**Background**

We rent out and service hygiene equipment for hospitals, schools and offices. Our customers disinfect empty rooms at night by hand, with sprayers that miss corners. We need a self-driving robot that spreads dilute hydrogen peroxide as a fine mist. It drives between rooms through corridors where people may still be about.

**Goals**

- Carry 18 litres and put it out evenly over 6 hours on one charge.
- Droplets under 5 µm, leaving in all directions at least 1.1 m above the floor.
- Travel at 1 m/s on clear corridors.
- Fill from above, no higher than 800 mm, with the level visible from outside.
- Empty by hand, without power, within 15 minutes into buckets 280 mm high. The outlet and whatever carries it must bear 100 N downward.
- One technician takes out the mist-making unit for descaling within 10 minutes.
- Driving and disinfecting halves from different robots must interchange.

**Constraints**

- At most 550 x 550 mm in plan and 1,450 mm high, so that it passes doors and people see over it.
- At most 55 kg empty.
- Hard floors, sometimes damp, with threshold ramps of 1 in 8.
- It must stop before a stair edge, slow down near people, and stop when it touches something ahead.
- Emergency stop to ISO 13850, at least 600 mm above the floor.
- It must use our existing dock, which it backs into. The dock gives 29.4 V at 14 A to two faces of 40 x 11 mm, centred 99 and 132 mm above the floor, and carries an infrared marker. Recharging may take 5 hours.
- 200 robots a year for three years, at a build cost of about 6,000 euros each, tooling included.

**Design reasoning**

**Three litres an hour from a battery**

Eighteen litres in 6 hours is 3 l/h. A compressed-air nozzle is the obvious way to make the mist. If it needs 3 kg of air per kilogram of liquid for drops this fine, that is 125 l/min. Compressing this to 3 bar takes about 290 W in theory and 580 W in practice, or 3.5 kWh over the shift. A battery that still holds this at 80% of its capacity weighs some 20 kg and breaks the mass limit.

Ultrasonic discs need far less. At 1.7 MHz the expected drop is 0.34 x (8π x 0.07 / (1000 x (1.7 x 10⁶)²))^⅓ = 2.9 µm. Six bought discs of 500 ml/h and 25 W give the flow. With blower, computer and drives I budget 236 W. A pack of 25.9 V and 56 Ah would last 6.1 hours when new, but only 4.9 at 80% of its capacity, when it is due for replacement. So the pack has 105 cells of 21 x 70 mm and 5 Ah, which make 75 Ah or 1,940 Wh: 8.2 hours new and 6.6 at 80%. Two long, nine wide and six high, they fit the same box and leave 45 mm for the protection board. The cells weigh 7.4 kg, the whole pack about 9 kg.

The discs lie in the floor of a moulded HDPE basin. They want a steady depth of liquid, so a double float switch refills the pool at 34 mm and stops at 48 mm. The farthest disc is 98 mm from the floats. On a 1 in 8 ramp it loses 12 mm and keeps 22 mm. A standpipe catches an overfill.

A blower pushes air down into the basin, and a stainless baffle keeps splashes out of the outlet. The mist rises through an 80 mm PVC tube to four arms, whose mouths are about 1,290 mm up.

**Where eighteen kilograms of liquid go**

A tank low in the base would be steadier, but it could not drain by gravity over a 280 mm bucket. I put the tank above the atomiser, round the mist tube. Liquid then falls to the basin through one solenoid valve, and to the hand valve without any pump. The deck ends up at 716 mm, within reach for filling.

The drain valve sits in a rear hatch that folds down to 325 mm and reaches 158 mm beyond the rearmost face, over the middle of a bucket. ABS alone should not carry 100 N near the tip, so two 5 mm stainless straps do. Each strap's tail comes up under a stop pin 26 mm behind the hinge. With 50 N at 170 mm, the pin takes 327 N, and the strap sees 327 x 17 / 82 = 68 MPa at its weakest section. That is a third of the yield strength of 304.

The lidar could go on the head, but there it would sit in its own mist and look over chair legs. I give it a 42 mm slot between base and sprayer, with its beam 272 mm up. The front posts each hide about 12 degrees.

**Grip at the foot of a ramp**

Two driven wheels in the middle let the robot turn on the spot, with a castor at each corner. If all six were rigid, the foot of a 1 in 8 ramp would leave the driven wheels 10 mm in the air. Sprung castors would tilt the lidar's plane. So the castors are unsprung, and each driven wheel hangs on a milled aluminium arm that lets it drop 17 mm and rise 10 mm.

A coil spring gives about 97 N. Over levers of 257 and 195 mm that is 128 N at the tyre, and the wheel's own weight makes it about 170 N.

I take the full robot as 68 kg, which is 1 kg more than I estimate. On the ramp its weight pulls with 83 N, and rolling adds perhaps 13 N. Each wheel then needs 96 / 2 x 0.0825 = 4.0 N m. Bought 6.5 inch hub motors give 5 N m continuously, without a gearbox, and run on two 6003 bearings each. Their 140 rpm makes 1.2 m/s. Their spring-applied brakes hold 6 N m, which is more than the tyres can pass on a damp floor when it drives forward.

On a damp floor, with friction 0.4, the tyres brake with about 113 N, because the long arm unloads the wheel by half the braking force. From 1.2 m/s, with 0.1 s of delay, the robot stops in 0.55 m. Two look-ahead sensors meet the floor 0.84 m ahead of the castors. At a creep of 0.15 m/s it would run on 22 mm after a touch, more than the soft edge round the skirt takes up. So in turns, in reverse and near people it creeps at 0.08 m/s, taken at the skirt's fastest corner, and on the level stops in about 10 mm. On ramps it creeps at 0.05 m/s, and downhill stops in about 8 mm. A cliff sensor at each corner covers that case, as it meets the floor over 20 mm beyond its castor's reach. To know a ramp, the robot needs a tilt sensor on the control board, which the model lacks so far.

**Skins without big moulds**

A mould for a shell of 490 x 466 x 404 mm might cost 60,000 euros, or 100 euros a robot over 600 robots, before any plastic. The cost aim speaks against that. Skirt and shell are 3 mm ABS, laser-cut flat, bent hot over a form and welded at one seam. The plan therefore has only single curves: bowed sides and 125 mm corners. Deck, trims and drip tray are vacuum formed. The tank is rotationally moulded.

Small moulds go to pieces that repeat or carry much detail: lugs, nozzle arms, both panels, hatch, fill well and basin. Intricate single pieces, such as the head hub and camera pod, are laser sintered in PA12. The frame is laser-cut steel plate on turned aluminium pillars, which needs no moulds.

**Two halves and one drawer**

The sprayer stands on four posts in cups on the base. Each spigot has 0.5 mm of play all round, and every lead passes one blind-mate plug with a floating insert, so that any sprayer can meet any base. Four lock screws, reached through the lidar slot, hold it down.

The atomiser is a drawer on acetal rails behind a side door. The technician lifts out the tube, takes off four door screws, two thumb screws, two self-closing couplings and one plug, and pulls.

Battery, wheel driver, computer, lidar, cameras and valves are bought. Power and control boards lie over the battery, under a waist plate that is open above them. Motor leads leave through the hollow shafts. Hoses are silicone with crimped clips, and a drip tray under the atomiser drains to the floor through a pipe.

Assembly starts with chassis, castors and arms. Boards, skirt, waist plate and lidar follow. The sprayer is built on a bench and set into its cups. Then come the atomiser, tube and head, the battery from below, and last the service cover over the fuses.

**Against the brief**

- Capacity: met, 18 l with 16 mm of air above it.
- Six hours: met by calculation, 8.2 h with a new pack and 6.6 h with one at 80% of its capacity, which is then replaced; to be tested.
- Even output and droplets: 3 l/h rated and 2.9 µm calculated; both to be tested.
- Mist height: met, about 1,290 mm. It leaves four ways; the spread between them is to be tested.
- Speed: met, 1.2 m/s, but only straight ahead with a clear view.
- Filling and level: met, 716 mm, and a lit rib of the tank shows 3 to 18 l.
- Draining: 153 mm of head through a 6 mm bore gives about 1.8 l/min, or 10 minutes; to be tested. The basin's pool does not leave this way: it has its own hose, behind the side door. Letting it out must fit into the 5 minutes left, and is to be timed. The open hatch clears a 280 mm bucket by 35 mm.
- Outlet load: met in the straps, at 68 MPa; the hatch's ABS tip, its bond to the straps, and the hinge's pins, leaves and bracket are to be tested.
- Descaling in 10 minutes: to be tested.
- Interchange: provided for by the play; to be tested over a batch.
- Size: met, 546 x 513 x about 1,300 mm with the hatch shut. The soft edge takes 28 mm on each side and at the front.
- Mass: about 49 kg estimated; to be weighed. At the 55 kg allowed, or 73 kg full, a ramp would take 4.3 N m a wheel and a friction of up to 0.36, and the robot would stop from 1.2 m/s in 0.59 m.
- Ramps: met on torque, 4.0 of 5 N m. The pool keeps 22 mm over the farthest disc; the least depth that the discs bear must be had from their maker. At the crest the driven wheels must rise 9.9 mm and can rise 10.2 mm, so travel is to be tested; if tolerances eat the difference, the upper buffers must be thinner. The tyres need most friction when the robot backs up a ramp: 0.33, against 0.4 on a damp floor.
- Stair edges: met by calculation, 0.55 m against 0.84 m; to be tested on wet floors.
- People and touch: to be tested, as this rests on firmware that enforces the creep. With a 5 mm strip the robot would push on after touching, even at a creep. The contact strip is therefore a soft edge, 28 mm deep, round front, sides and rear corners. It closes within 5 mm and yields 17 mm, which leaves 12 mm for the 10 mm that the robot runs on. Its yield and force are to be tested. Touch in reverse: missed, as the rear face has no edge. In a turn, too, that face can push unfelt. This is the main weak spot. An edge as deep there would hold the contacts, which stand 4 mm proud, off the dock. Before release one must be worked out that fits round the dock, and for this I need the dock's outline. The model doesn't have a rear edge yet. Ahead, the strip feels only what it meets 37 to 65 mm up. A table top could touch the shell unfelt, so the whole front above the strip needs a touch sensor too, still to be designed.
- Emergency stop: height met, 652 mm. It cuts both drive relays and shuts the brakes; the function is to be tested to the standard.
- Dock: contact sizes and heights met. A shift draws 236 x 6 / 25.9 = 55 Ah, which take 3.9 h at 14 A, and the taper at the end is to be tested. The camera for the infrared marker looks out 231.5 mm up, and its pod stands 1 mm farther back than the contacts. Whether it sees the marker and clears the dock must be checked on the dock's outline. A pack run quite flat gets back 70 of its 75 Ah in 5 h, still enough for a shift.
- Cost: not costed; parts, labour and tooling must be priced against the 6,000 euros before release. Bent skins, small moulds, sintered single pieces and gearless bought motors serve it.

design.py (build123d, millimetres) builds the pieces and their assembly, and ends with product, the parts list, where each made piece names the folder of its shop programs. Its other words: bodies: what moves as one, the first standing still; joins: how the copies of a body hold; joints: a tree, each at 0 in the pose drawn; stops: copies that meet at the end of a range; followers: pushed along until they touch; rolls: how it runs on the floor; springs: their two ends; cables: drawn only; order: each copy with the way it comes from, and how far; show: about six seconds of the product at work; along: threaded on before the wire is fixed; carries: the load of its use; yearly: how many are made in a year; spec: the ratings, loads, sizes and flows of such a product; drives: what moves each axis; tools: tool points with their payload. Part 1 of 5:

FILE: design.py
"""Autonomous mist disinfection robot: a two-wheeled base, an 18 litre tank, an ultrasonic atomiser and a four-armed head.

It drives toward +y; the drain hatch and the charging contacts are at the rear, -y.
"""
import math
from collections import namedtuple

from build123d import *


# ---- Plan of the body: four bowed sides and four round corners, with a short land between each two arcs
HALF_X, BASE_Y, BODY_Y = 245, 240, 233
CORNER_R, SIDE_TURN, END_TURN = 125, 14.5, 7.5
LAND = 4  # the form that bends the skins needs it
SKIN, SEAM = 3, 0.2  # the seam is solvent welded, at the front right
GLUE, DRAFT = 0.1, 0.7
ROOT_R, SHUT_OFF = 1.25, 3  # inside corners of the ABS mouldings, and the lean of edges at which a mould's halves shut on each other

# ---- Heights of the skin
SKIRT_Z, SKIRT_TOP = 33, 231
SLOT_FLOOR, SLOT_ROOF = 242, 288  # the plates above and below the lidar slot
SHELL_Z, SHELL_TOP = 309, 713
LOWER_TRIM_WALL, UPPER_TRIM_WALL, TRIM_DRAFT = 2.6, 2.5, 2  # 3 mm sheet, as forming thins it
LOWER_TRIM_H, LOWER_TRIM_INSET, LOWER_TRIM_R, LOWER_TRIM_LAND = 18, 3.3, 4, 24
UPPER_TRIM_H, UPPER_TRIM_INSET, UPPER_TRIM_R, UPPER_TRIM_LAND = 20.7, 0.5, 4, 24
LINER_T, LINER_INSET = 2, 7

# ---- Service cover in the skirt's front and side door in the shell's right wall, each flush on two jambs
Door = namedtuple("Door", "half_y heading width low high sill_r")  # its width counts along the wall
DOOR_R, DOOR_GAP, JAMB, JAMB_SCREW, INSERT = 5, 0.5, (28, 120, 6), (7, 45), (5, 4, 6)
SERVICE_COVER, SIDE_DOOR = Door(BASE_Y, 90, 200, 96, 216, DOOR_R), Door(BODY_Y, 0, 244, SHELL_Z, 482, 0)

# ---- Soft contact strip round the skirt, which ends on the rear corners, ahead of the charging contacts; a cliff sensor under each corner, which looks out past its castor
STRIP_Z, STRIP_H, STRIP_T, STRIP_R, STRIP_FROM, STRIP_LEAD = 51, 28, 28, 8, 45, 6
CLIFF_X, CLIFF_Y, CLIFF_Z, CLIFF_TILT = 124, 216, 44, 30  # its face, and how far it looks down
CLIFF_D, CLIFF_L, CLIFF_NUT, CLIFF_HOLE, CLIFF_PROUD, CLIFF_LEAD_X = 12, 40, (17, 4), 12.3, 14, 84
CLIFF_T, CLIFF_W, CLIFF_FOOT, CLIFF_SCREW_X = 2, 20, 24, (8, 18)  # its bracket; foot and screws count from the sensor's face

# ---- Rear of the base
SONAR_D, SONAR_HOLE, SONAR_Z, SONAR_L = 19, 16, 165, 22
CONTACT_W, CONTACT_H, CONTACT_R, CONTACT_T, CONTACT_PROUD = 40, 11, 3, 10, 4
CONTACT_Z = (99, 132)
CONTACT_SCREW_X, CONTACT_TAP, CONTACT_DRILL, CONTACT_SLEEVE = 12, 7, 8.5, 5
HOLDER_W, HOLDER_H, HOLDER_Y = 64, 56, -230  # insulator behind the contacts
POD_FACE, POD_Z, POD_TOP = -245, 217, 248
POD_SECTIONS = [(0, 64, 69, 1.5, 3.5), (4, 68, 78, 0.5, 0), (17, 72, 98, 0, 0)]  # depth, half widths at bottom and top, and what bottom and top lose there
POD_BOX_W, POD_BOX_Y = 102, -200
LOWER_TRIM_GAP = POD_BOX_W + 2
POD_WINDOW, POD_WINDOW_Z, PANE_T = (94, 22), 231.5, 2
POD_SCREWS = [(-35, -207), (35, -207)]
CAMERA = (78, 22, 14)

# ---- Rear of the shell: level window, scale, hatch recess
WINDOW_W, WINDOW_Z, WINDOW_TOP, WINDOW_Y = 37, 510, 661, -214
LITRE, SCALE_ZERO, LITRES = 8.9, 491.5, range(3, 19)
TICK_X, TICK_SHORT, TICK_LONG, TICK_W, TICK_DEEP = 23, 7, 15, 1, 0.3
RECESS_W, RECESS_Z, RECESS_STEP, RECESS_TOP, RECESS_Y, RECESS_R = 66, 314, 492, 506, -207, 4
CATCH_TAB, TAB_WALL = (8, 8), 2
POCKET_W, POCKET_H, POCKET_R, POCKET_Y, POCKET_Z = 56, 45, 2, -186, 412
PANEL_WALL, REAR_PANEL_W, PANEL_Z, REAR_PANEL_TOP = 3, 96, 310, 672
APRON_Z, APRON_INSET = 294, 4.2  # the panel's flange runs on down inside the trim, and backs the sill

# ---- Drain hatch, drawn open; its sizes count from the hinge
HINGE_Y, HINGE_Z = -223, 325
HATCH_W, HATCH_L, HATCH_T, HATCH_WALL, HATCH_R, HATCH_INSIDE_R, HATCH_EDGE, COVER_T = 64, 180, 20, 2.5, 3.5, 1.5, 1.5, 3
HATCH_SCREWS = [(s * x, y) for s in (-1, 1) for x, y in ((19.5, -19), (19.5, -39), (24, -96))]
CATCH, CATCH_X, CATCH_REACH = (12, 4, 2), 21, 173
VALVE_REACH, VALVE_BLOCK, VALVE_NECK, VALVE_STEM, VALVE_PLUG, VALVE_GLAND = 90, (14, 20, 14), 16, 6, 10, 8.5
HANDLE_Z, HANDLE_SPAN, HANDLE_H, HANDLE_HUB = 13, 44, 22, 22
SPOUT_D, SPOUT_WALL, SPOUT_FROM, SPOUT_HOLE = 14, 1, 100, 14.25
HATCH_RIBS, STRAP_RIB, PIN_RIB, PIN_RIB_X, PIN_PAD = (84, 96, 165), 1.8, (2, 20), 24, (1.6, 14)
TIP_SCREWS, TIP_PAD, TIP_SINK = [(-19.5, -171.5), (19.5, -171.5)], 2, 1.8  # from the outer face, they hold the cover against the magnets' pull
FINGER_HOLES, FINGER_HOLE_D = [(-18, -150), (18, -150)], 18  # in the outer face, to pull the hatch open
HOSE_D, HOSE_NOTCH, VALVE_TAIL = 10, 14, 32

# ---- The hatch's two steel hinges: a strap in the hatch turns on a leaf of the frame, and its tail comes up under the leaf's stop pin
HINGE_T, HINGE_PLAY, HINGE_PIN, HINGE_BORE, STOP_PIN, STOP_PIN_AT, PIN_PRESS = 5, 0.2, (6, 20), 6.1, (5, 10), (26, 4), 0.02
STRAP_X, STRAP_L, STRAP_STOP = 10.5, 138, STOP_PIN_AT[1] - STOP_PIN[0] / 2
STRAP_LOW, STRAP_TOP = HATCH_WALL + GLUE - HATCH_T / 2, HATCH_T / 2 - COVER_T - GLUE
STRAP_SIDE = [  # y and z from the hinge, and the radius of each corner
    (-STRAP_L, STRAP_LOW, 2), (4, STRAP_LOW, 4), (9, -3, 3), (31, -3, 1), (31, STRAP_STOP, 1), (23, STRAP_STOP, 3), (14, STRAP_TOP, 4), (-STRAP_L, STRAP_TOP, 2)]
LEAF_X, LEAF_EYE, LEAF_H, LEAF_FLARE, LEAF_L, LEAF_SCREWS = STRAP_X + HINGE_T + HINGE_PLAY, 7, 20, (11, 20), 84, [(y, -3) for y in (40, 76)]
BRACKET_HALF, BRACKET_Y, BRACKET_L, BRACKET_H, BRACKET_SCREW_Y = LEAF_X + HINGE_T, -166, 54, 37, 18
SINK_NUT, BRACKET_NUT = (3, 4.2, 6.3, 1.5), (6, 8.75, 11, 4)  # clinch nuts: thread, hole, body and height

# ---- Deck, fill lid, collar
DECK_T, DISH, DISH_R0, DISH_R1 = 3, 10.5, 68, 222
LID_W, LID_Y0, LID_Y1, LID_R, LID_GAP = 194, -207, -72, 8, 0.8
FINGER_W, FINGER_D = 54, 6
LID_HINGE_Y, LID_HINGE_Z, LID_OPEN, LID_PIN, LID_PIN_L, LID_CHEEK, LID_HEEL, LID_TAIL, LID_STOP = -88, 706, 100, 4, 16, 12, 5, 13, 14
LATCH_AT, LATCH_Z, LATCH_SEAT, LID_PRESS = (-45, -192), 707, 12, 1  # a push on the lid frees it
LATCH_D, LATCH_L, LATCH_RIM, LATCH_ROD, LATCH_OUT, LATCH_TRAVEL, STRIKE = 10, 40, (12.5, 0.6), 6.5, 2.5, (-1.8, 14), (15, 1.5)
WELL_Z, WELL_WALL, WELL_ROOM, WELL_RIM, WELL_GLUE = 675, 2.5, (0.5, 3), 7, 0.28  # the deck's dish keeps its sheet's 3.2, which takes most of that gap
WELL_HOLE, WELL_SEAL, WELL_DRAIN, WELL_TAIL = 68, (86, 60, 2), (48, -188), 16
COLLAR_D, COLLAR_FLATS, COLLAR_TOP_D, COLLAR_BORE, COLLAR_H, COLLAR_EDGE = 134, 126, 102, 90, 18, 3
COLLAR_THREAD, COLLAR_PITCH, COLLAR_THREAD_L, COLLAR_RELIEF = 96, 2, 12, 4

# ---- Tube and head
TUBE_D, TUBE_WALL, TUBE_Z, TUBE_TOP = 80, 2.5, 444, 1197
TUBE_LEAD = (1.4, 0.8)  # 30 degree lead-in over each O-ring
KEY_W, KEY_NOTCH, KEY_DEEP = 5, 5.2, 8  # a notch in each end of the tube clocks it and the head
NECK_D, NECK_H, SPIGOT_L, HUB_BORE = 82, 12, 28, 66
HUB_PLATE, HUB_PLATE_R, HUB_PLATE_T, HUB_RIM, HUB_DISH, HUB_H = 104, 26, 7, 4, 2.5, 34
HUB_SEAL, HUB_SEAL_Z, HUB_GROOVE = (70, 2.5), -14, 70.6
ARM_RISE, ARM_CROSS, ARM_SEAT, ARM_L = 27, 9.5, 39, 148  # slope; height of its line on the axis; along that line
ARM_ROOT, ARM_TIP, ARM_WALL, MOUTH_UP, ARM_STUB = (50, 19), (42, 14), 1.5, 65, 14
GATE_RELIEF = (2, 6, 6)  # in the hub, under each arm's root: it clears the vestige of the arm's gate

# ---- Chassis and frame
CHASSIS_Z, CHASSIS_T, PLATE_T = 70, 4, 3
CHASSIS_TOP, WAIST_Z, INTERFACE_TOP = CHASSIS_Z + CHASSIS_T, SLOT_FLOOR - PLATE_T, SLOT_ROOF + PLATE_T
SHELF_Z = 484
PILLAR_X, PILLAR_Y, PILLAR_AF, PILLAR_THREAD, PILLAR_TAP, PILLAR_DRILL = 95, 150, 22, 8, 20, 26
POST_AF, POST_STUD, POST_RELIEF = 18, 18, (6.4, 2.5)
PILOT, PILOT_HOLE = (11.7, 2.5, 0.3), 12  # it centres each cup and each post in its coated plate
WAIST_PLATE, WAIST_WINDOW_W, WAIST_WINDOW_Y = (300, 390), 160, 120
LINER_SCREW_X, LINER_SCREW_Y = 135, 135
CUP_D, CUP_H, CUP_BORE, CUP_FLOOR, SPIGOT, POST_GROOVE = 32, 25, 15, 4, (14, 16, 1.5), (8, 5.4)  # the sprayer's posts stand in cups on the base
POST_Z = SLOT_FLOOR + CUP_H
POST_L, LOCK_Z, LOCK_L = SLOT_ROOF - POST_Z, POST_Z - SPIGOT[1] / 2, 10
LOCK_SEAT_D, LOCK_SEAT_DEEP = 10, 1  # the spot face on which a lock screw's head tightens
LINK_AT, LINK, LINK_EAR, LINK_SCREW_Y, LINK_NOSE, LINK_HOOD = (-152, -112), (26, 52), (76, 2), 32, (20, 46, 8), 20  # the plug between base and sprayer
DRAIN_WAY, PIPE_D, PIPE_WALL, PIPE_Z, PIPE_TOP = (124, -100), 25, 1.5, 38, 285
LUG_W, LUG_H, LUG_T, LUG_REACH, LUG_HEEL, LUG_TURN, LUG_SPACER = 28, 22, 2.5, 30, 8, 28, 20
DECK_LUG_TURN, SKIRT_LUG_TURN, SKIRT_STANDOFF = 45, 24, (7.1, 4, 8)
SKIRT_LUG_Z = CHASSIS_TOP - SKIRT_STANDOFF[2]
PIN_PLAY = 0.3  # the lid's dowels run in the well; they are bonded into the lid, whose sintered holes are too rough for a press fit
CLEAR = {3: 3.4, 4: 4.5, 5: 5.5, 6: 6.6, 8: 9}  # clearance holes
TAP_DRILL = {3: 2.5, 4: 3.3, 5: 4.2, 6: 5, 8: 6.8}

# ---- Wheels and suspension
WHEEL_D, WHEEL_W, WHEEL_X, RIM_D = 165, 45, 190, 134
AXLE_Z, SHAFT_D, SHAFT_FLAT, SHAFT_END = WHEEL_D / 2, 16, 6, 76
LEAD_X = 120  # the motor's lead rises out of the shaft's flat here, clear of the chassis
STATOR_D, STATOR_W, STATOR_TEETH = 112, 22, 18
HUB_BEARING, HUB_BEARING_AT = (17, 35, 10), 17  # 6003
BRAKE_D, BRAKE_W, BRAKE_DRUM = 88, 15, (100, 44)  # the brake, and the diameter and reach of the cover over it
SWING_X, SWING_W, SWING_TRAVEL = 139, 27.5, (-5, 3)  # the wheel drops 17 mm and rises 10; the foot of an 8 degree ramp takes 11
PIVOT_Y, PIVOT_UP, PIVOT_D, PIVOT_L, PIVOT_SEAT, BUSH_D, BUSH_L = 195, 15.5, 10, 30, 8, 12, 10  # 0.5 of end play; on so long an arm, braking lifts the wheel by only half its force
PIVOT_WASHER = (20, 10.5, 2)  # ISO 7089; it sets the block clear of the castor's nut
PIVOT_SHOULDER = PIVOT_L + PIVOT_WASHER[2] + PIVOT_SEAT
SPRING_Y, TAIL_Z, TAIL_T, TAIL_HOLE, CAP_SEAT = -62, 26, 10, 16, 5
SWING_SIDE = [  # y and z from the axle, and the radius of each corner
    (-80, TAIL_Z, 2), (-80, TAIL_Z + TAIL_T, 2), (-32, TAIL_Z + TAIL_T, 4), (-32, CAP_SEAT, 6), (32, CAP_SEAT, 10), (75, PIVOT_UP + 13, 20),
    (PIVOT_Y + 13, PIVOT_UP + 13, 12), (PIVOT_Y + 13, PIVOT_UP - 13, 12), (175, PIVOT_UP - 13, 20), (155, 9, 20), (82, 9, 20),  # arched over the castor's nuts
    (32, -20, 20), (-30, -20, 10), (-44, 0, 10), (-44, TAIL_Z, 6)]
CAP_L, CAP_T, CAP_SCREW_Y, CAP_TAP = 50, 8, 15, 16
BLOCK, BLOCK_SCREW_Y, BLOCK_TAP = (25, 38, 35), 12, 14
DOWEL, DOWEL_AT, DOWEL_HOLE, DOWEL_SEAT, DOWEL_DRILL = (4, 12), (8, -14), 4.1, (3.98, 9), (3.8, 10)  # two in each block keep the wheel straight within 0.2 degrees
SPRING_WIRE, SPRING_D, SPRING_COILS, SPRING_FREE, SPRING_FITTED = 2.5, 28, 12, 110, 60
GUIDE_STEM, GUIDE_D, GUIDE_HEAD, GUIDE_HEAD_H, GUIDE_SHOULDER, GUIDE_TAP = 10, 20, 30, 4, 70, 14
BUFFER_D, BUFFER_BORE, BUFFER_H = 20, 9.6, 11.5
WHEEL_WELL = [(111, -47), (162, -47), (162, -87), (HALF_X + 15, -87), (HALF_X + 15, 87), (162, 87), (162, 74), (111, 74)]  # open, so that a wheel comes out sideways
CASTOR_X, CASTOR_Y, CASTOR_D, CASTOR_W, CASTOR_TRAIL = 153, 162, 50, 20, 23
CASTOR_PLATE, CASTOR_HOLES, CASTOR_T, CASTOR_HUB, CASTOR_AXLE, CASTOR_RACE, CASTOR_RACE_H = 60, 48, 2, 25, 6, 40, 8

# ---- Battery and electronics
BATTERY, BATTERY_Z, BATTERY_SOCKET = (156, 250, 140), 39, (-8, 110, 8)
BATTERY_PAD, BATTERY_PAD_X, TANK_PAD, FOAM_FITTED = (20, 230, 6), 60, (30, 100, 12), 2 / 3  # foam is squeezed by a third
PAD_GAP = FOAM_FITTED * BATTERY_PAD[2]
TRAY_T, TRAY_HALF, TRAY_FOOT, TRAY_L, TRAY_SCREW_X, TRAY_SCREW_Y, BATTERY_SCREW_Y = 2, 81, 104, 244, 95, 100, 65
BOARD_TRAY_TOP = BATTERY_Z + BATTERY[2] + PAD_GAP + TRAY_T
TRAY_DROP, TRAY_RISE = CHASSIS_Z - BATTERY_Z + PAD_GAP + TRAY_T, BOARD_TRAY_TOP - CHASSIS_TOP
LEAD_CLIP_Y, LEAD_CLIP_RISE, LEAD_Z, LEAD_D = 76, 6, 150, 7
BOARD_T, BOARD_EDGE, STANDOFF_L = 1.6, 5, 10
BOARD_Z = BOARD_TRAY_TOP - TRAY_T + STANDOFF_L
DRIVER, DRIVER_Y, COMPUTER, COMPUTER_Y, CASE_EAR, CASE_SCREW_Y = (150, 86, 32), 180, (150, 76, 44), -172, 12, 28
DRIVER_SOCKETS, PLUG_H = {"left motor": -48, "control": -24, "brakes": 0, "supply": 24, "right motor": 48}, 8
COMPUTER_SOCKETS = {"speaker": -52, "depth camera": -35, "supply": -18, "control": -1, "camera": 16, "lidar": 33}
AERIAL_X, AERIAL_H = 54, 70
SPEAKER, SPEAKER_AT, SPEAKER_SCREW = (46, 28, 17), (-175, -108), 28
LIDAR_D, LIDAR_BASE_H, LIDAR_H, LIDAR_Y, LIDAR_SCREW = 76, 20, 41, 150, 22
SINK, SINK_X, SINK_BASE, SINK_FINS, SINK_FIN, SINK_SCREW_Y, SINK_GAP = (80, 190, 25), -180, 6, 8, 2, 88, 6
STAND_Z, STAND_T = 324, 3  # the drawer that carries the atomiser and its board
STAND_TOP = STAND_Z + STAND_T
THERMAL_PAD, THERMAL_PAD_X = (26, 124, 6.5), 8
STABILISER, STABILISER_X, STABILISER_SCREW_Y = (56, 120, 26), -184, 66
MAIN_FUSE, FUSE_PEG, FUSE_PEG_D, DOCK_PEG, DOCK_PEG_D, DOCK_ROWS = (-3, 49), (-1.25, -6.4), 2.4, (0, -9.15), 3, 5.7
MIST_BOARD_Z = STAND_TOP + SINK[2] + SINK_GAP
BOARDS = {  # size, place, and each socket: x and y on the board, and the way its mouth faces
    "power": ((150, 150), (0, 43, BOARD_Z), {
        "battery": (BATTERY_SOCKET[0], 75, "+y"), "dock": (-60, 75, "+y"), "driver": (40, 75, "+y"), "sprayer": (75, -10, "+x"),
        "buttons": (-66, 0, "+z"), "computer": (-66, -32, "+z"), "brakes": (66, -44, "+z"), "control": (20, -68, "+z")}),
    "control": ((110, 80), (0, -78, BOARD_Z), {
        "power": (20, 33, "+z"), "driver": (-28, 33, "+z"), "front sonar": (-48, 16, "+z"), "left cliff": (-48, -2, "+z"), "right cliff": (48, -2, "+z"),
        "left rear cliff": (-48, -20, "+z"), "right rear cliff": (48, -20, "+z"), "look-ahead": (-10, 34, "+z"),
        "strip": (48, 16, "+z"), "sprayer": (-37, -33, "+z"), "tank": (-23, -33, "+z"), "lamp": (-10, -33, "+z"), "computer": (8, -33, "+z"), "rear sonar": (28, -33, "+z")}),
    "mist": ((SINK[0], 160), (SINK_X, 0, MIST_BOARD_Z), {
        "supply": (20, 72, "+z"), "signal": (0, 73, "+z"), "blower": (-18, 73, "+z"), "pool": (-34, 48, "+z"), "valve": (-34, -48, "+z"),
        **{f"disc {k + 1}": (SINK[0] / 2, 20 * k - 50, "+x") for k in range(6)}})}

# ---- Atomiser: it slides out through the side door, once the tube, two thumb screws and three plugs are off
DRIP_TRAY = [(-134, -135, 16), (28, -135, 5), (28, -203, 16), (76, -203, 16), (76, -135, 5), (200, -135, 16), (200, 135, 16), (-134, 135, 16)]
DRIP_WALL, DRIP_H, TRAY_PORT, TRAY_SPOUT = 1.4, 16, 17, (14, 22)  # 2 mm sheet, as forming thins its floor
RAIL, RAIL_Y, RAIL_LIP, RAIL_PLAY, RAIL_LEAD, RAIL_SCREW = (270, 22, 14), 107, 5, 0.4, (4, 1), (90, 111)
RAIL_Z, SPACER_AF, SPACER_FOOT, SPACER_HOLE = STAND_Z - RAIL_LIP, 20, 14, 14.5
SPACER_TAPS = (6, 10.5, 13), (4, 8, 10)  # size, thread and drilled depth, from below and from above
STAND_X, STAND_HALF, STAND_EAR, THUMB_X, THUMB_HEAD = (-222, 165), 104, 14, 150, (16, 9.5)
STAND_TAB, PLUG_Y, PLUG_Z, PLUG_THREAD, PLUG_REACH, PLUG_BOOT, LEAD_SLOT_X = (52, 40), 58, 347, 16, 29, 30, -128
DISC_D, DISC_H, DISC_SEAT, DISC_OPENING, SEAT_WALL = 30, 6.8, 5.8, 20, 3  # the seat is shallower than the boot, which it squeezes by 15%
RETAINER, RETAINER_T, RETAINER_SCREW, DISC_INSERT = 38, 3, 14, (4, 3, 5)
DISCS = [(x, y) for y in (-24, 24) for x in (-48, 0, 48)]
BASIN_FOOT = 6
BASIN_Z = STAND_TOP + BASIN_FOOT
DISC_Z = BASIN_Z - DISC_SEAT
BASIN, BASIN_R, BASIN_WALL, BASIN_DRAFT, BASIN_FLANGE = (226, 166, 96), 20, 3, 1, (260, 200)
BASIN_BOSSES, BASIN_BOSS_D, BASIN_BOSS_H = [(x, y) for x in (-68, 0, 68) for y in (-56, 56)], 8, 12
BASIN_SCREWS = [(x, y) for x in (-100, 0, 100) for y in (-93, 93)] + [(x, y) for x in (-123, 123) for y in (-40, 55)]
BASIN_DRAIN, OUTLET_DROP, OVERFLOW, OVERFLOW_H, OVERFLOW_D, OVERFLOW_TAIL = (90, -61), 9, (26, 62), 60, 16, 10  # the standpipe stands beside the floats, so that a slope hardly parts their levels
GASKET_T, GASKET_W, BASIN_LID_T = 3, 8, 6
GASKET_GAP = FOAM_FITTED * GASKET_T
BASIN_LID_Z = BASIN_Z + BASIN[2] + GASKET_GAP
BASIN_LID_TOP = BASIN_LID_Z + BASIN_LID_T
SOCKET_D, SOCKET_H, SOCKET_BORE, SOCKET_THROAT, SOCKET_SEAL, SOCKET_SEAL_Z = 95, 30, 80.4, 72, (80, 3), 21
SOCKET_GROOVE, SOCKET_KEY_L = (85.3, 4), 10
BAFFLE_HALF, BAFFLE_DROP, BAFFLE_FOOT, BAFFLE_W, BAFFLE_T, BAFFLE_SCREW = 50, 20, 68, 90, 1, 60
BLOWER_AT, BLOWER_D, BLOWER_H, BLOWER_INLET, BLOWER_OUTLET, BLOWER_EARS = (170, 20), 96, 33, 62, 56, [(40, -40), (40, 40)]
DUCT_X0, DUCT_X1, DUCT_WALL, DUCT_SCREWS, AIR_PORT = 72, 121, 2.5, [(95, -39), (95, 39)], (30, 52)
FEED_AT, FEED_INLET_Z, FEED_COIL, POOL_SWITCH_AT, POOL_THREAD = BASIN_DRAIN, 18, 32, (0, 62), 10
POOL_LOW, POOL_FULL = 34, 48  # depths over the discs at which the floats switch; on 8 degrees the farthest disc keeps 20
PORT_D, PORT_REACH, PORT_DEEP, ELBOW_DROP, BARB_D, BARB_L, GROMMET_HOLE, SHELF_GROMMET_HOLE = 12, 13, 9, 23, 8, 22, 31, 14
OUTLET_L, POOL_HOSE_AT = 24, (201, BASIN_DRAIN[1])  # the pool's hose is parked in the shelf, far above the overflow
COUPLING_D, COUPLING_L, COUPLING_NOSE, COUPLING_GRIP = 17, 24, (10, 14), 10
BARB_RIDGE, BARB_NOSE, CLIP_W, SEAL_WASHER, SEAL_SQUEEZE = 0.4, 4, 5, (SPACER_AF, SPACER_FOOT, 2), 0.4
SPACER_STEP = DRIP_WALL + SEAL_WASHER[2] - SEAL_SQUEEZE

# ---- Tank
TANK, TANK_R, TANK_EDGE, TANK_WALL, TUNNEL_D = (374, 350, 185), 60, 10, 4, 92
GAUGE_W, GAUGE_Y, LAMP_Y, LAMP = 40, -202, -188, (20, 14, 5)  # a lit, translucent rib shows the level over the window's whole height
GROOVE_W, GROOVE_Y = 52, 135  # room for the stop button's contacts
TANK_Z = SHELF_Z + PLATE_T
TANK_TOP = TANK_Z + TANK[2]
SUMP, SUMP_Y, DIMPLE_D, DIMPLE_H, TANK_BLEND = (144, 44, 9), -125, 22, 6, (6, 2)
FILLER_Y, FILLER_D, FILLER_THREAD, FILLER_H, FILLER_FLANGE = -128, 50, 56, 18, (62, 5)
TANK_OUTLET, TANK_SWITCH_AT, TANK_SWITCH_HOLE, TANK_FLOATS = (40, SUMP_Y), (-135, -120), 17, (18, 2)  # its floats switch at so many litres
TANK_DRAIN = (0, SUMP_Y)  # straight to the hand valve in the hatch
SHELF, BRIDGE, BRIDGE_POST_X, TANK_PAD_X = (432, 350), (430, 116, 6), 202, 155
BRIDGE_Z = TANK_Z + SHELF_Z - INTERFACE_TOP  # on two more of the upper pillars
BRIDGE_TOP = BRIDGE_Z + BRIDGE[2]
TUBE_GUIDE_D, TUBE_GUIDE_FLANGE, TUBE_GUIDE_T, TUBE_GUIDE_BORE, TUBE_GUIDE_SCREW = 102, 125, 5, 80.6, 40

# ---- Front panel: stop button, power switch, brake release, depth camera, look-ahead sensors and air inlet
FRONT_W, FRONT_Z, FRONT_TOP, FRONT_RIM, FRONT_WALL = 132, 416, 698, 10, 2.5
STOP_Y, STOP_Z, STOP_POCKET = 199, 652, 76  # over the 600 mm of ISO 13850; its head stays behind the skirt and the contact strip
BUTTON_X, BUTTON_Y, BUTTON_Z, BUTTON_POCKET = 44, 226, 596, 30
DEPTH_CAMERA, DEPTH_Y, DEPTH_Z, DEPTH_SCREW, DEPTH_ROOM = (25, 90, 25), 207, 548, 22.5, 2  # upright, it sees the floor from 0.6 m ahead, and the head's height from 0.8 m
LOUVRE, LOUVRE_PITCH, LOUVRE_Z = (36, 5), (80, 10), 538
AHEAD_X, AHEAD_Y, AHEAD_Z, AHEAD_TILT, AHEAD_SPLAY = 44, 220, 450, 30, 13  # each meets the floor 840 ahead of the castors, outside the tyres' track
AHEAD_POCKET, AHEAD_PROUD = (38, 30), 6
STOP_D, STOP_HOLE, STOP_RISE, STOP_DEEP, STOP_TRAVEL = 22, 22.3, 39, 47, 5
POWER_D, POWER_HOLE, POWER_DEEP, POWER_TRAVEL = 19, 19.2, 32, 2

ON = (Align.CENTER, Align.CENTER, Align.MIN)
UNDER = (Align.CENTER, Align.CENTER, Align.MAX)
SIDES = (-1, 1)
UP, DOWN, LEFT, RIGHT, FRONT, REAR = (0, 0, 1), (0, 0, -1), (-1, 0, 0), (1, 0, 0), (0, 1, 0), (0, -1, 0)


# ======== Shared outlines and features

def polar(radius, degrees, centre=(0, 0)):
    return centre[0] + radius * math.cos(math.radians(degrees)), centre[1] + radius * math.sin(math.radians(degrees))


def corners(x, y, centre=(0, 0)):
    return [(centre[0] + sx * x, centre[1] + sy * y) for sx in SIDES for sy in SIDES]


def plan_arcs(half_y):
    """Centre, radius, first and last angle of the plan's eight arcs, from the right side round."""
    (cos_s, sin_s), (cos_e, sin_e) = polar(1, SIDE_TURN), polar(1, END_TURN)
    rest_x = HALF_X - LAND * (sin_s + cos_e) - CORNER_R * (cos_s - sin_e)
    rest_y = half_y - LAND * (cos_s + sin_e) - CORNER_R * (cos_e - sin_s)
    share = (1 - cos_s) * (1 - cos_e) - sin_e * sin_s
    side_r = (rest_x * (1 - cos_e) - rest_y * sin_e) / share
    end_r = (rest_y * (1 - cos_s) - rest_x * sin_s) / share
    x = HALF_X - side_r + (side_r - CORNER_R) * cos_s - LAND * sin_s
    y = (side_r - CORNER_R) * sin_s + LAND * cos_s
    half = [((HALF_X - side_r, 0), side_r, -SIDE_TURN, SIDE_TURN), ((x, y), CORNER_R, SIDE_TURN, 90 - END_TURN),
            ((0, half_y - end_r), end_r, 90 - END_TURN, 90 + END_TURN), ((-x, y), CORNER_R, 90 + END_TURN, 180 - SIDE_TURN)]
    return half + [((-c[0], -c[1]), r, a + 180, b + 180) for c, r, a, b in half]


def plan(half_y, inset=0, z=0):
    """The body's outline, inset from the skin, at height z."""
    arcs = plan_arcs(half_y)
    with BuildSketch(Plane.XY.offset(z)) as outline:
        with BuildLine():
            for (centre, r, a, b), (next_centre, next_r, next_a, _) in zip(arcs, arcs[1:] + arcs[:1]):
                CenterArc(centre, r - inset, a, b - a)
                Line(polar(r - inset, b, centre), polar(next_r - inset, next_a, next_centre))
        make_face()
    return outline.sketch


def seam_place(half_y):
    """The middle of the land at the front right, on the skin, with x pointing outward."""
    centre, r, _, turn = plan_arcs(half_y)[0]
    return Pos(*polar(LAND / 2, turn + 90, polar(r, turn, centre))) * Rot(0, 0, turn)


def lug_places(half_y, turn=LUG_TURN, play=GLUE):
    """x, y and heading of a lug's screw in each corner."""
    x, y = polar(CORNER_R - SKIN - play - LUG_REACH, turn, plan_arcs(half_y)[1][0])
    return [(x, y, turn), (-x, y, 180 - turn), (-x, -y, 180 + turn), (x, -y, -turn)]


def on_wall(door, along, z):
    """A place on the outside of the skin, that far round from the door's middle: y up, z outward."""
    centre, r, _, _ = plan_arcs(door.half_y)[door.heading // 45]
    turn = door.heading + math.degrees(along / (r - SKIN / 2))
    return Plane((*polar(r, turn, centre), z), x_dir=(*polar(1, turn + 90), 0), z_dir=(*polar(1, turn), 0)).location


def door_edges(door):
    """The middle of each upright edge, with x pointing away from the door."""
    return [on_wall(door, s * door.width / 2, (door.low + door.high) / 2) * Rot(0, 0, 90 - 90 * s) for s in SIDES]


def jamb_places(door):
    """A flat jamb's back: its long edges meet the inside of the curved skin."""
    r = plan_arcs(door.half_y)[door.heading // 45][1]
    return [edge * Pos(0, 0, -SKIN - GLUE / 2 - JAMB[0] ** 2 / (8 * r) - JAMB[2]) for edge in door_edges(door)]


def door_screws(door):
    return [edge * Pos(-JAMB_SCREW[0], s * JAMB_SCREW[1]) for edge in door_edges(door) for s in SIDES]


def hat(plane, half, rise, foot, t):
    """Section of a bent hat: feet on 0 out to foot, legs at half (outside), crown at rise (outside; negative hangs down)."""
    way = math.copysign(1, rise)
    right = [(half - t, rise - way * t), (half - t, 0), (foot, 0), (foot, way * t), (half, way * t), (half, rise)]
    with BuildSketch(plane) as section:
        with BuildLine():
            Polyline(*right, *[(-x, y) for x, y in reversed(right)], close=True)
        make_face()
        for bends, radius in (((right[1], right[5]), 2 * t), ((right[0], right[4]), t)):
            fillet([v for v in section.vertices() if any(math.dist((abs(v.X), v.Y), p) < 0.01 for p in bends)], radius)
    return section.sketch


def rounded(plane, points):
    """A polygon from (x, y, corner radius) points."""
    with BuildSketch(plane) as outline:
        with BuildLine():
            Polyline(*[p[:2] for p in points], close=True)
        make_face()
        for x, y, radius in points:
            if radius:
                fillet(outline.vertices().sort_by_distance((x, y, 0))[0], radius)
    return outline.sketch


def half_section(*points):
    """A section of (radius, z) points, to be revolved about z."""
    return rounded(Plane.XZ, [(*p, 0)[:3] for p in points])


def rear(y):
    """A sketch plane across the robot at y: x to the right, z up, extruding toward the rear."""
    return Plane.XZ.offset(-y)


def cut_circles(points, d):
    """Round holes in the sketch that is being drawn."""
    with Locations(*[p[:2] for p in points]):
        Circle(d / 2, mode=Mode.SUBTRACT)


def facing(point, way):
    """A place whose z axis points the given way."""
    return Plane(origin=point, z_dir=way).location


def looking(point, heading, tilt):
    """A place whose z axis looks that far down from the heading."""
    return Pos(point) * Rot(0, 0, heading) * Rot(0, 90 + tilt, 0)


def cliff_places():
    """The face of each cliff sensor."""
    return [looking((x, y, CLIFF_Z), 180 * (x < 0), CLIFF_TILT) for x, y in CLIFFS]


def ahead_places():
    """The seat of each look-ahead sensor in the front panel."""
    return [looking((s * AHEAD_X, AHEAD_Y, AHEAD_Z), 90 - s * AHEAD_SPLAY, AHEAD_TILT) for s in SIDES]


def board_holes(name):
    (length, width), _, _ = BOARDS[name]
    return corners(length / 2 - BOARD_EDGE, width / 2 - BOARD_EDGE)


def board_screws(*names):
    return [(BOARDS[n][1][0] + x, BOARDS[n][1][1] + y) for n in names for x, y in board_holes(n)]


PILLARS = corners(PILLAR_X, PILLAR_Y)
CASTORS = corners(CASTOR_X, CASTOR_Y)
CASTOR_SCREWS = [p for castor in CASTORS for p in corners(CASTOR_HOLES / 2, CASTOR_HOLES / 2, castor)]
BLOCK_X = SWING_X - PIVOT_L / 2 - PIVOT_WASHER[2] - BLOCK[0] / 2
BLOCK_SCREWS = [(s * BLOCK_X, PIVOT_Y + t * BLOCK_SCREW_Y) for s in SIDES for t in SIDES]
DOWELS = [(s * BLOCK_X + t * DOWEL_AT[0], PIVOT_Y + t * DOWEL_AT[1]) for s in SIDES for t in SIDES]
CLIFFS = corners(CLIFF_X, CLIFF_Y)
CLIFF_SCREWS = [p for x in CLIFF_SCREW_X for p in corners(CLIFF_X + x, CLIFF_Y)]
TRAY_SCREWS, BATTERY_SCREWS = corners(TRAY_SCREW_X, TRAY_SCREW_Y), corners(TRAY_SCREW_X, BATTERY_SCREW_Y)
TRAY_HOLES = TRAY_SCREWS + BATTERY_SCREWS  # each tray also clears the tips of the other's screws
SKIRT_LUGS = lug_places(BASE_Y, SKIRT_LUG_TURN)
CASE_SCREWS = [p for size, y in ((DRIVER, DRIVER_Y), (COMPUTER, COMPUTER_Y)) for p in corners((size[0] - CASE_EAR) / 2, CASE_SCREW_Y, (0, y))]
SPEAKER_SCREWS = [(SPEAKER_AT[0] + s * SPEAKER_SCREW, SPEAKER_AT[1]) for s in SIDES]
LIDAR_SCREWS = corners(LIDAR_SCREW, LIDAR_SCREW, (0, LIDAR_Y))
LINER_SCREWS = corners(LINER_SCREW_X, LINER_SCREW_Y)
LINK_SCREWS = [(LINK_AT[0], LINK_AT[1] + s * LINK_SCREW_Y) for s in SIDES]
BRACKET_SCREWS = [(0, BRACKET_Y + s * BRACKET_SCREW_Y) for s in SIDES]
RETAINER_SCREWS = [p for disc in DISCS for p in corners(RETAINER_SCREW, RETAINER_SCREW, disc)]
RAIL_SCREWS, THUMB_SCREWS = corners(*RAIL_SCREW), [(THUMB_X, s * RAIL_SCREW[1]) for s in SIDES]
STABILISER_SCREWS = [(STABILISER_X, s * STABILISER_SCREW_Y) for s in SIDES]
SINK_SCREWS = [(SINK_X, s * SINK_SCREW_Y) for s in SIDES]
BLOWER_SCREWS = [(BLOWER_AT[0] + x, BLOWER_AT[1] + y) for x, y in BLOWER_EARS]
BAFFLE_SCREWS = [(s * BAFFLE_SCREW, 0) for s in SIDES]
BRIDGE_POSTS = [(s * BRIDGE_POST_X, 0) for s in SIDES]
TUBE_GUIDE_SCREWS = corners(TUBE_GUIDE_SCREW, TUBE_GUIDE_SCREW)
TAB_X = STAND_X[1] + 2 * STAND_T  # outer face of the drawer's tab
STRIKE_Z = LATCH_Z + LATCH_OUT + STRIKE[1]
DECK_SEAT = SHELL_TOP - DISH  # underside of the deck at the collar
SPRING_SEAT = AXLE_Z + TAIL_Z + TAIL_T
CONTACT_BACK = -BASE_Y - CONTACT_PROUD + CONTACT_T
TICKS = [(SCALE_ZERO + n * LITRE, TICK_LONG if n % 5 == 0 or n == LITRES[-1] else TICK_SHORT) for n in LITRES]


# ======== Skin of the base

def door_outline(door, grow=0):
    """As it lies in the flat sheet, with y the height over the floor."""
    half, low, high, sill_r = door.width / 2 + grow, door.low - grow, door.high + grow, door.sill_r and door.sill_r + grow
    return rounded(Plane.XY, [(-half, low, sill_r), (half, low, sill_r), (half, high, DOOR_R + grow), (-half, high, DOOR_R + grow)])


def door_form(door, grow=0):
    """A door, whose edges stand square to the wall; with grow, its opening."""
    centre, r, _, _ = plan_arcs(door.half_y)[door.heading // 45]
    sweep = math.degrees((door.width + 2 * grow) / (r - SKIN / 2))
    start = door.heading - sweep / 2
    with BuildPart() as form:
        with BuildSketch(Plane((*centre, 0), x_dir=(*polar(1, start), 0), z_dir=(*polar(1, start - 90), 0))):
            with Locations((r - SKIN / 2, (door.low + door.high) / 2)):
                Rectangle(SKIN + 2 * grow, door.high - door.low + 2 * grow)
        revolve(axis=Axis((*centre, 0), UP), revolution_arc=sweep)
        fillet([e for e in form.edges() if e.length < 2 * SKIN and (door.sill_r or e.center().Z > door.low + 1)], DOOR_R + grow)
    return form.part


def door_holes(door):
    """Place along the wall, height and diameter of each hole."""
    screws = corners(door.width / 2 - JAMB_SCREW[0], JAMB_SCREW[1], (0, (door.low + door.high) / 2))
    return [(*p, CLEAR[4]) for p in screws] + [(0, SONAR_Z, SONAR_HOLE)] * (door == SERVICE_COVER)


def make_door(door):
    with BuildPart() as panel:
        add(door_form(door))
        for along, z, d in door_holes(door):
            with Locations(on_wall(door, along, z)):
                Hole(d / 2, 2 * SKIN)
    return panel.part


def make_service_cover():
    """Behind it lie the fuses and the plugs of battery, dock and wheel driver."""
    return make_door(SERVICE_COVER)


def make_side_door():
    return make_door(SIDE_DOOR)


def make_jamb():
    """Half of it is bonded behind the skin; the other half holds two inserts."""
    with BuildPart() as jamb:
        with BuildSketch():
            RectangleRounded(*JAMB[:2], 3)
            cut_circles([(-JAMB_SCREW[0], s * JAMB_SCREW[1]) for s in SIDES], INSERT[0])
        extrude(amount=JAMB[2])
    return jamb.part


def make_sleeve(low, high, openings, door):
    """A skin that stands on z = 0, with its doorway and the openings of the wall that faces each heading."""
    half_y, height = door.half_y, high - low
    with BuildPart() as sleeve:
        extrude(plan(half_y), amount=height)
        extrude(plan(half_y, SKIN), amount=height, mode=Mode.SUBTRACT)
        with Locations(seam_place(half_y)):
            Box(4 * SKIN, SEAM, height, align=ON, mode=Mode.SUBTRACT)
        for heading, sketch in openings.items():
            extrude(Plane.XZ.rotated((0, 0, heading + 90)) * sketch, amount=HALF_X + 1, mode=Mode.SUBTRACT)
        with Locations((0, 0, -low)):
            add(door_form(door, DOOR_GAP), mode=Mode.SUBTRACT)
    return sleeve.part


def skirt_openings():
    with BuildSketch() as front:  # for the contact strip's lead
        with Locations((0, STRIP_Z - SKIRT_Z)):
            Circle(STRIP_LEAD / 2)
    with BuildSketch() as back:
        with Locations((0, SONAR_Z - SKIRT_Z)):
            Circle(SONAR_HOLE / 2)
        with Locations(*[(0, z - SKIRT_Z) for z in CONTACT_Z]):
            RectangleRounded(CONTACT_W + 1, CONTACT_H + 1, CONTACT_R + 0.5)
        with Locations((0, SKIRT_TOP - SKIRT_Z)):
            RectangleRounded(POD_BOX_W + 1, 2 * (SKIRT_TOP - POD_Z - 1.5), 1)
    with BuildSketch() as side:  # a notch in the hem
        SlotOverall(14, 3, rotation=90)
    return {0: side.sketch, 90: front.sketch, 180: side.sketch, 270: back.sketch}


def make_skirt():
    return make_sleeve(SKIRT_Z, SKIRT_TOP, skirt_openings(), SERVICE_COVER)


def trim_form(half_y, inset, height, radius, wall=0):
    """The pan that a trim is cut from, standing on its floor; with wall, the room inside it."""
    lean = height * math.tan(math.radians(TRIM_DRAFT))
    with BuildPart() as pan:
        extrude(plan(half_y, inset + lean + wall, wall), amount=height + 1, taper=-TRIM_DRAFT)
        fillet(pan.edges().group_by(Axis.Z)[0], radius - wall)
    return pan.part


def make_trim(half_y, inset, height, radius, wall, land, gap=0):
    with BuildPart() as trim:
        add(trim_form(half_y, inset, height, radius))
        add(trim_form(half_y, inset, height, radius, wall), mode=Mode.SUBTRACT)
        split(bisect_by=Plane.XY.offset(height), keep=Keep.BOTTOM)
        extrude(plan(half_y, land), amount=height, mode=Mode.SUBTRACT)
        if gap:
            with Locations((0, half_y, 0)):
                Box(gap, 4 * land, 4 * height, mode=Mode.SUBTRACT)
    return trim.part


def make_lower_trim():
    """Fitted floor upward, with its gap round the pod."""
    return make_trim(BASE_Y, LOWER_TRIM_INSET, LOWER_TRIM_H, LOWER_TRIM_R, LOWER_TRIM_WALL, LOWER_TRIM_LAND, LOWER_TRIM_GAP)


def make_upper_trim():
    return make_trim(BODY_Y, UPPER_TRIM_INSET, UPPER_TRIM_H, UPPER_TRIM_R, UPPER_TRIM_WALL, UPPER_TRIM_LAND)


def make_liner(half_y, plug_l, holes):
    with BuildPart() as liner:
        with BuildSketch():
            add(plan(half_y, LINER_INSET))
            with Locations(LINK_AT):
                RectangleRounded(LINK[0] + 2, plug_l + 2, 4, mode=Mode.SUBTRACT)
            for points, d in holes:
                cut_circles(points, d)
        extrude(amount=LINER_T)
    return liner.part


def make_slot_floor():
    """With the sprayer lifted off, it is the cover over boards and computer."""
    return make_liner(BASE_Y, LINK_EAR[0], [(PILLARS, CUP_D + 2), ([DRAIN_WAY], GROMMET_HOLE + 5), (LINER_SCREWS + POD_SCREWS, CLEAR[3]), ([(0, LIDAR_Y)], LIDAR_D + 2)])


def make_slot_roof():
    return make_liner(BODY_Y, LINK[1], [(PILLARS, POST_AF + 4), ([DRAIN_WAY], TRAY_PORT + 3), (lug_places(BODY_Y), CLEAR[4]), (STABILISER_SCREWS + LINK_SCREWS, 5),
                                        (RAIL_SCREWS + THUMB_SCREWS + BRACKET_SCREWS, 12)])


def make_pod():
    """Saddles over skirt, trim and liner; its box holds the docking camera."""
    with BuildPart() as pod:
        for depth, low, high, lift, fall in POD_SECTIONS:
            with BuildSketch(rear(POD_FACE + depth)):
                Polygon((-low, POD_Z + lift), (low, POD_Z + lift), (high, POD_TOP - fall), (-high, POD_TOP - fall), align=None)
        loft(ruled=True)
        fillet(pod.edges().group_by(Axis.Y)[0], 1.2)
        extrude(plan(BASE_Y, -GLUE), amount=SKIRT_TOP + GLUE, mode=Mode.SUBTRACT)
        with Locations(Pos(0, 0, SLOT_FLOOR + GLUE) * Rot(180, 0, 0)):
            add(trim_form(BASE_Y, LOWER_TRIM_INSET - 0.4, LOWER_TRIM_H, LOWER_TRIM_R), mode=Mode.SUBTRACT)
        extrude(plan(BASE_Y, LINER_INSET - 0.3, SKIRT_TOP), amount=SLOT_FLOOR + LINER_T + GLUE - SKIRT_TOP, mode=Mode.SUBTRACT)
        with BuildSketch(rear(POD_BOX_Y)):
            with Locations((0, (POD_Z + 2 + SLOT_FLOOR) / 2)):
                RectangleRounded(POD_BOX_W, SLOT_FLOOR - POD_Z - 2, 1)
        extrude(amount=POD_BOX_Y - POD_FACE - 1)
        with BuildSketch(rear(POD_FACE)):
            with Locations((0, POD_WINDOW_Z)):
                SlotOverall(POD_WINDOW[0] + 0.4, POD_WINDOW[1] + 0.4)
        extrude(amount=-PANE_T, mode=Mode.SUBTRACT)
        with BuildSketch(rear(POD_FACE)):
            with Locations((0, POD_WINDOW_Z)):
                Rectangle(CAMERA[0] + 0.4, CAMERA[2] + 0.4)
        extrude(amount=-PANE_T - CAMERA[1], mode=Mode.SUBTRACT)
        with BuildSketch(rear(POD_BOX_Y)):  # way for the camera's plug
            with Locations((0, POD_WINDOW_Z)):
                RectangleRounded(54, 12, 3)
        extrude(amount=POD_BOX_Y - POD_FACE - 2 * PANE_T, mode=Mode.SUBTRACT)
        with Locations(*[(x, y, SLOT_FLOOR) for x, y in POD_SCREWS]):
            Hole(1.15, 12)
    return pod.part


def make_pod_window():
    with BuildPart() as window:
        with BuildSketch():
            SlotOverall(*POD_WINDOW)
        extrude(amount=PANE_T)
    return window.part

def make_charging_contact():
    """Its back is z = 0."""
    with BuildPart() as contact:
        with BuildSketch():
            RectangleRounded(CONTACT_W, CONTACT_H, CONTACT_R)
        extrude(amount=CONTACT_T)
        with GridLocations(2 * CONTACT_SCREW_X, 0, 2, 1):  # M3
            Cylinder(1.5, CONTACT_TAP, align=ON, mode=Mode.SUBTRACT)
            Cylinder(1.25, CONTACT_DRILL, align=ON, mode=Mode.SUBTRACT)
    return contact.part


def make_contact_holder():
    with BuildPart() as holder:
        with BuildSketch(rear(HOLDER_Y)):
            with Locations((0, sum(CONTACT_Z) / 2)):
                RectangleRounded(HOLDER_W, HOLDER_H, 6)
        extrude(amount=BASE_Y + HOLDER_Y)
        extrude(plan(BASE_Y, SKIN + GLUE), amount=SKIRT_TOP, mode=Mode.INTERSECT)
        with BuildSketch(rear(CONTACT_BACK)):
            with Locations(*[(0, z) for z in CONTACT_Z]):
                RectangleRounded(CONTACT_W + 0.4, CONTACT_H + 0.4, CONTACT_R + 0.2)
        extrude(amount=CONTACT_T, mode=Mode.SUBTRACT)
        with BuildSketch(rear(HOLDER_Y)):
            for x, d in ((-CONTACT_SCREW_X, CONTACT_SLEEVE + 0.5), (CONTACT_SCREW_X, CLEAR[3])):  # the terminal bears on a brass sleeve
                with Locations(*[(x, z) for z in CONTACT_Z]):
                    Circle(d / 2)
        extrude(amount=CONTACT_T, mode=Mode.SUBTRACT)
    return holder.part


def lug_foot(inset, z):
    """Footprint of the lug, whose screw is the origin and whose back fits a corner of the skin."""
    with BuildSketch(Plane.XY.offset(z)) as foot:
        with Locations((LUG_REACH - (CORNER_R - SKIN), 0)):
            Circle(CORNER_R - SKIN - inset)
        with Locations((-LUG_HEEL - 2 * inset, 0)):
            Rectangle(2 * LUG_REACH, LUG_W - 2 * inset, align=(Align.MIN, Align.CENTER), mode=Mode.INTERSECT)
    return foot.sketch


def make_lug():
    with BuildPart() as lug:
        extrude(lug_foot(0, 0), amount=LUG_H, taper=DRAFT)
        with BuildPart(mode=Mode.SUBTRACT) as room:
            extrude(lug_foot(LUG_T, LUG_T), amount=LUG_H, taper=-DRAFT)
            fillet(room.edges() - room.edges().group_by(Axis.Z)[-1], ROOT_R)
        with BuildSketch(Plane.XZ):  # the cheeks slope down to the foot
            Polygon((-2 * LUG_HEEL, LUG_T), (0, LUG_T), (LUG_REACH - 2 * LUG_T, LUG_H), (-2 * LUG_HEEL, LUG_H), align=None)
        extrude(amount=LUG_W, both=True, mode=Mode.SUBTRACT)
        Hole(CLEAR[4] / 2)
    return lug.part


# ======== Skin of the tank body

def recess_outline(plane, low, high, low_r, top_r, grow=0):
    half = RECESS_W / 2 + grow
    return rounded(plane, [(-half, low - grow, low_r + grow), (half, low - grow, low_r + grow), (half, high + grow, top_r + grow), (-half, high + grow, top_r + grow)])


def shell_openings():
    with BuildSketch() as front:  # for the front panel
        with Locations((0, (FRONT_Z + FRONT_TOP) / 2 - SHELL_Z)):
            RectangleRounded(FRONT_W + 1, FRONT_TOP - FRONT_Z + 1, 10.5)
    with BuildSketch() as back:
        with Locations((0, (WINDOW_Z + WINDOW_TOP) / 2 - SHELL_Z)):
            SlotOverall(WINDOW_TOP - WINDOW_Z, WINDOW_W, rotation=90)
        with Locations((0, -SHELL_Z)):
            add(recess_outline(Plane.XY, RECESS_Z, RECESS_TOP, 1, RECESS_R))
    return {90: front.sketch, 270: back.sketch}


def make_shell():
    height = SHELL_TOP - SHELL_Z
    with BuildPart() as ticks:  # one for each litre
        with BuildSketch(Plane.XZ):
            for z, length in TICKS:
                with Locations((TICK_X + length / 2, z - SHELL_Z)):
                    Rectangle(length, TICK_W)
        extrude(amount=BODY_Y + 1)
        extrude(plan(BODY_Y, TICK_DEEP), amount=height, mode=Mode.SUBTRACT)
    with BuildPart() as shell:
        add(make_sleeve(SHELL_Z, SHELL_TOP, shell_openings(), SIDE_DOOR))
        add(ticks.part, mode=Mode.SUBTRACT)
    return shell.part


def rear_hollows(wall=0):
    """Level window, hatch recess and the handle's pocket as they reach in from the shell; with wall, their backs. The seats of pane and hatch keep square corners."""
    floor = RECESS_Z - 0.5
    with BuildPart() as hollows:
        extrude(recess_outline(rear(-BODY_Y), floor, RECESS_STEP, POCKET_R, POCKET_R, wall), amount=-BODY_Y - RECESS_Y - wall, taper=DRAFT)
        fillet(hollows.edges().group_by(Axis.Y)[-1], wall or ROOT_R)
        with BuildSketch(rear(-BODY_Y)):
            with Locations((0, POCKET_Z)):
                RectangleRounded(POCKET_W + 2 * wall, POCKET_H + 2 * wall, POCKET_R + wall)
        extrude(amount=-BODY_Y - POCKET_Y - wall, taper=DRAFT)
        if wall:
            fillet(hollows.edges(Select.NEW).group_by(Axis.Y)[-1], ROOT_R)
        fillet(hollows.edges().group_by(Axis.Y)[-1], ROOT_R + wall)
        extrude(recess_outline(rear(-BODY_Y), floor, RECESS_TOP, POCKET_R, RECESS_R, wall), amount=-BODY_Y - HINGE_Y - HATCH_T / 2 - wall, taper=DRAFT)
        with BuildSketch(rear(-BODY_Y)):
            with Locations((0, (WINDOW_Z + WINDOW_TOP) / 2)):
                SlotOverall(WINDOW_TOP - WINDOW_Z + 2 * wall, WINDOW_W + 2 * wall, rotation=90)
        extrude(amount=-BODY_Y - WINDOW_Y - PANE_T - wall, taper=DRAFT)
    return hollows.part


def tab_cores():
    """The catches' tabs are hollow from behind."""
    back = RECESS_Y + PANEL_WALL + 1
    with BuildPart() as cores:
        with BuildSketch(rear(back)):
            with Locations(*[(s * CATCH_X, RECESS_STEP - (CATCH_TAB[1] - TAB_WALL) / 2) for s in SIDES]):
                RectangleRounded(CATCH_TAB[0] - 2 * TAB_WALL, CATCH_TAB[1] - TAB_WALL - 0.4, 0.8)
        extrude(amount=back - HINGE_Y - HATCH_T / 2 - 0.5 - TAB_WALL, taper=DRAFT)
    return cores.part


def hinge_slots():
    """The hinges' leaves and tails pass the back and the floor of the recess."""
    back, low, high = RECESS_Y + PANEL_WALL + 1, RECESS_Z - PANEL_WALL - 4, HINGE_Z + LEAF_H / 2 + 0.7
    with BuildPart() as slots:
        with BuildSketch(rear(back)):
            with Locations(*[(s * (STRAP_X + BRACKET_HALF) / 2, (low + high) / 2) for s in SIDES]):
                RectangleRounded(BRACKET_HALF - STRAP_X + 3, high - low, 2)
        extrude(amount=back + BODY_Y - SKIN - PANEL_WALL + 0.2, taper=SHUT_OFF)
    return slots.part


def make_rear_panel():
    """Bonded behind the shell; the shut hatch meets the step at the top of its recess."""
    wall = PANEL_WALL
    with BuildPart() as panel:
        with BuildSketch(Plane.XZ):
            with Locations((0, (APRON_Z + REAR_PANEL_TOP) / 2)):
                RectangleRounded(REAR_PANEL_W, REAR_PANEL_TOP - APRON_Z, 8)
        extrude(amount=BODY_Y)
        extrude(plan(BODY_Y, SKIN + wall), amount=SHELL_TOP, mode=Mode.SUBTRACT)
        add(rear_hollows(wall))
        fillet([e for e in panel.edges(Select.NEW) if e.center().Y > SKIN - BODY_Y], ROOT_R)
        with BuildPart(mode=Mode.INTERSECT):
            extrude(plan(BODY_Y, SKIN + GLUE, PANEL_Z), amount=SHELL_TOP)
            extrude(plan(BODY_Y, APRON_INSET), amount=PANEL_Z)
        add(rear_hollows(), mode=Mode.SUBTRACT)
        with BuildSketch(rear(RECESS_Y + 1)):  # a tab hangs under each catch
            with Locations(*[(s * CATCH_X, RECESS_STEP + 1 - CATCH_TAB[1] / 2) for s in SIDES]):
                RectangleRounded(CATCH_TAB[0], CATCH_TAB[1] + 2, 1)
        extrude(amount=RECESS_Y + 0.5 - HINGE_Y - HATCH_T / 2, taper=DRAFT)
        add(tab_cores(), mode=Mode.SUBTRACT)
        add(hinge_slots(), mode=Mode.SUBTRACT)
        with BuildSketch(rear(WINDOW_Y + PANE_T)):  # leaves a ledge for the pane
            with Locations((0, (WINDOW_Z + WINDOW_TOP) / 2)):
                SlotOverall(WINDOW_TOP - WINDOW_Z - 2 * wall, WINDOW_W - 2 * wall, rotation=90)
        extrude(amount=-wall, taper=DRAFT, mode=Mode.SUBTRACT)
        with BuildSketch(rear(RECESS_Y)):
            with Locations((0, HINGE_Z + 2)):
                SlotOverall(HOSE_NOTCH + 6, HOSE_NOTCH, rotation=90)
        extrude(amount=-wall, taper=DRAFT, mode=Mode.SUBTRACT)
        with BuildSketch(rear(HINGE_Y + HATCH_T / 2)):
            with Locations(*[(s * CATCH_X, HINGE_Z + CATCH_REACH) for s in SIDES]):
                Rectangle(CATCH[0] + 2 * GLUE, CATCH[1] + 2 * GLUE)
        extrude(amount=-CATCH[2], mode=Mode.SUBTRACT)
    return panel.part


def make_level_pane():
    with BuildPart() as pane:
        with BuildSketch():
            SlotOverall(WINDOW_TOP - WINDOW_Z - 1, WINDOW_W - 1, rotation=90)
        extrude(amount=PANE_T)
    return pane.part


def front_pockets(wall=0):
    """Those of the stop button, the two other buttons, the depth camera and the look-ahead sensors; with wall, their backs."""
    with BuildPart() as pockets:
        for places, d, y, radius in (([(s * BUTTON_X, BUTTON_Z) for s in SIDES], BUTTON_POCKET, BUTTON_Y, wall or ROOT_R), ([(0, STOP_Z)], STOP_POCKET, STOP_Y, ROOT_R + wall)):
            with BuildSketch(rear(BODY_Y)):
                with Locations(*places):
                    Circle(d / 2 + wall)
            extrude(amount=BODY_Y - y + wall, taper=DRAFT)
            fillet(pockets.edges(Select.LAST).group_by(Axis.Y)[0], radius)
        with BuildPart() as bay:
            with BuildSketch(rear(BODY_Y)):
                with Locations((0, DEPTH_Z)):
                    SlotOverall(DEPTH_CAMERA[1] + 2 * (DEPTH_ROOM + wall), DEPTH_CAMERA[0] + 2 * (DEPTH_ROOM + wall), rotation=90)
            extrude(amount=BODY_Y - DEPTH_Y + wall, taper=DRAFT)
            fillet(bay.edges().group_by(Axis.Y)[0], ROOT_R + wall)
        height, width = AHEAD_POCKET
        for seat in ahead_places():
            with BuildPart() as nook:
                with BuildSketch(rear(BODY_Y + SKIN)):
                    with Locations((seat.position.X, AHEAD_Z - (height - width) / 2)):
                        SlotOverall(height + 2 * wall, width + 2 * wall, rotation=90)
                extrude(amount=height, taper=DRAFT)
                split(bisect_by=Plane(seat).offset(-wall))
                fillet(nook.faces().sort_by(Axis(seat))[0].edges(), ROOT_R)
    return pockets.part


def front_face(wall=0):
    """The part of the front panel that stands flush in the shell; with wall, the hollow behind it."""
    with BuildPart() as face:
        with BuildSketch(rear(BODY_Y - 4 * SKIN)):
            with Locations((0, (FRONT_Z + FRONT_TOP) / 2)):
                RectangleRounded(FRONT_W - 2 * wall, FRONT_TOP - FRONT_Z - 2 * wall, 10 - wall)
        extrude(amount=-5 * SKIN, taper=DRAFT)
        extrude(plan(BODY_Y, wall), amount=SHELL_TOP, mode=Mode.INTERSECT)
    return face.part
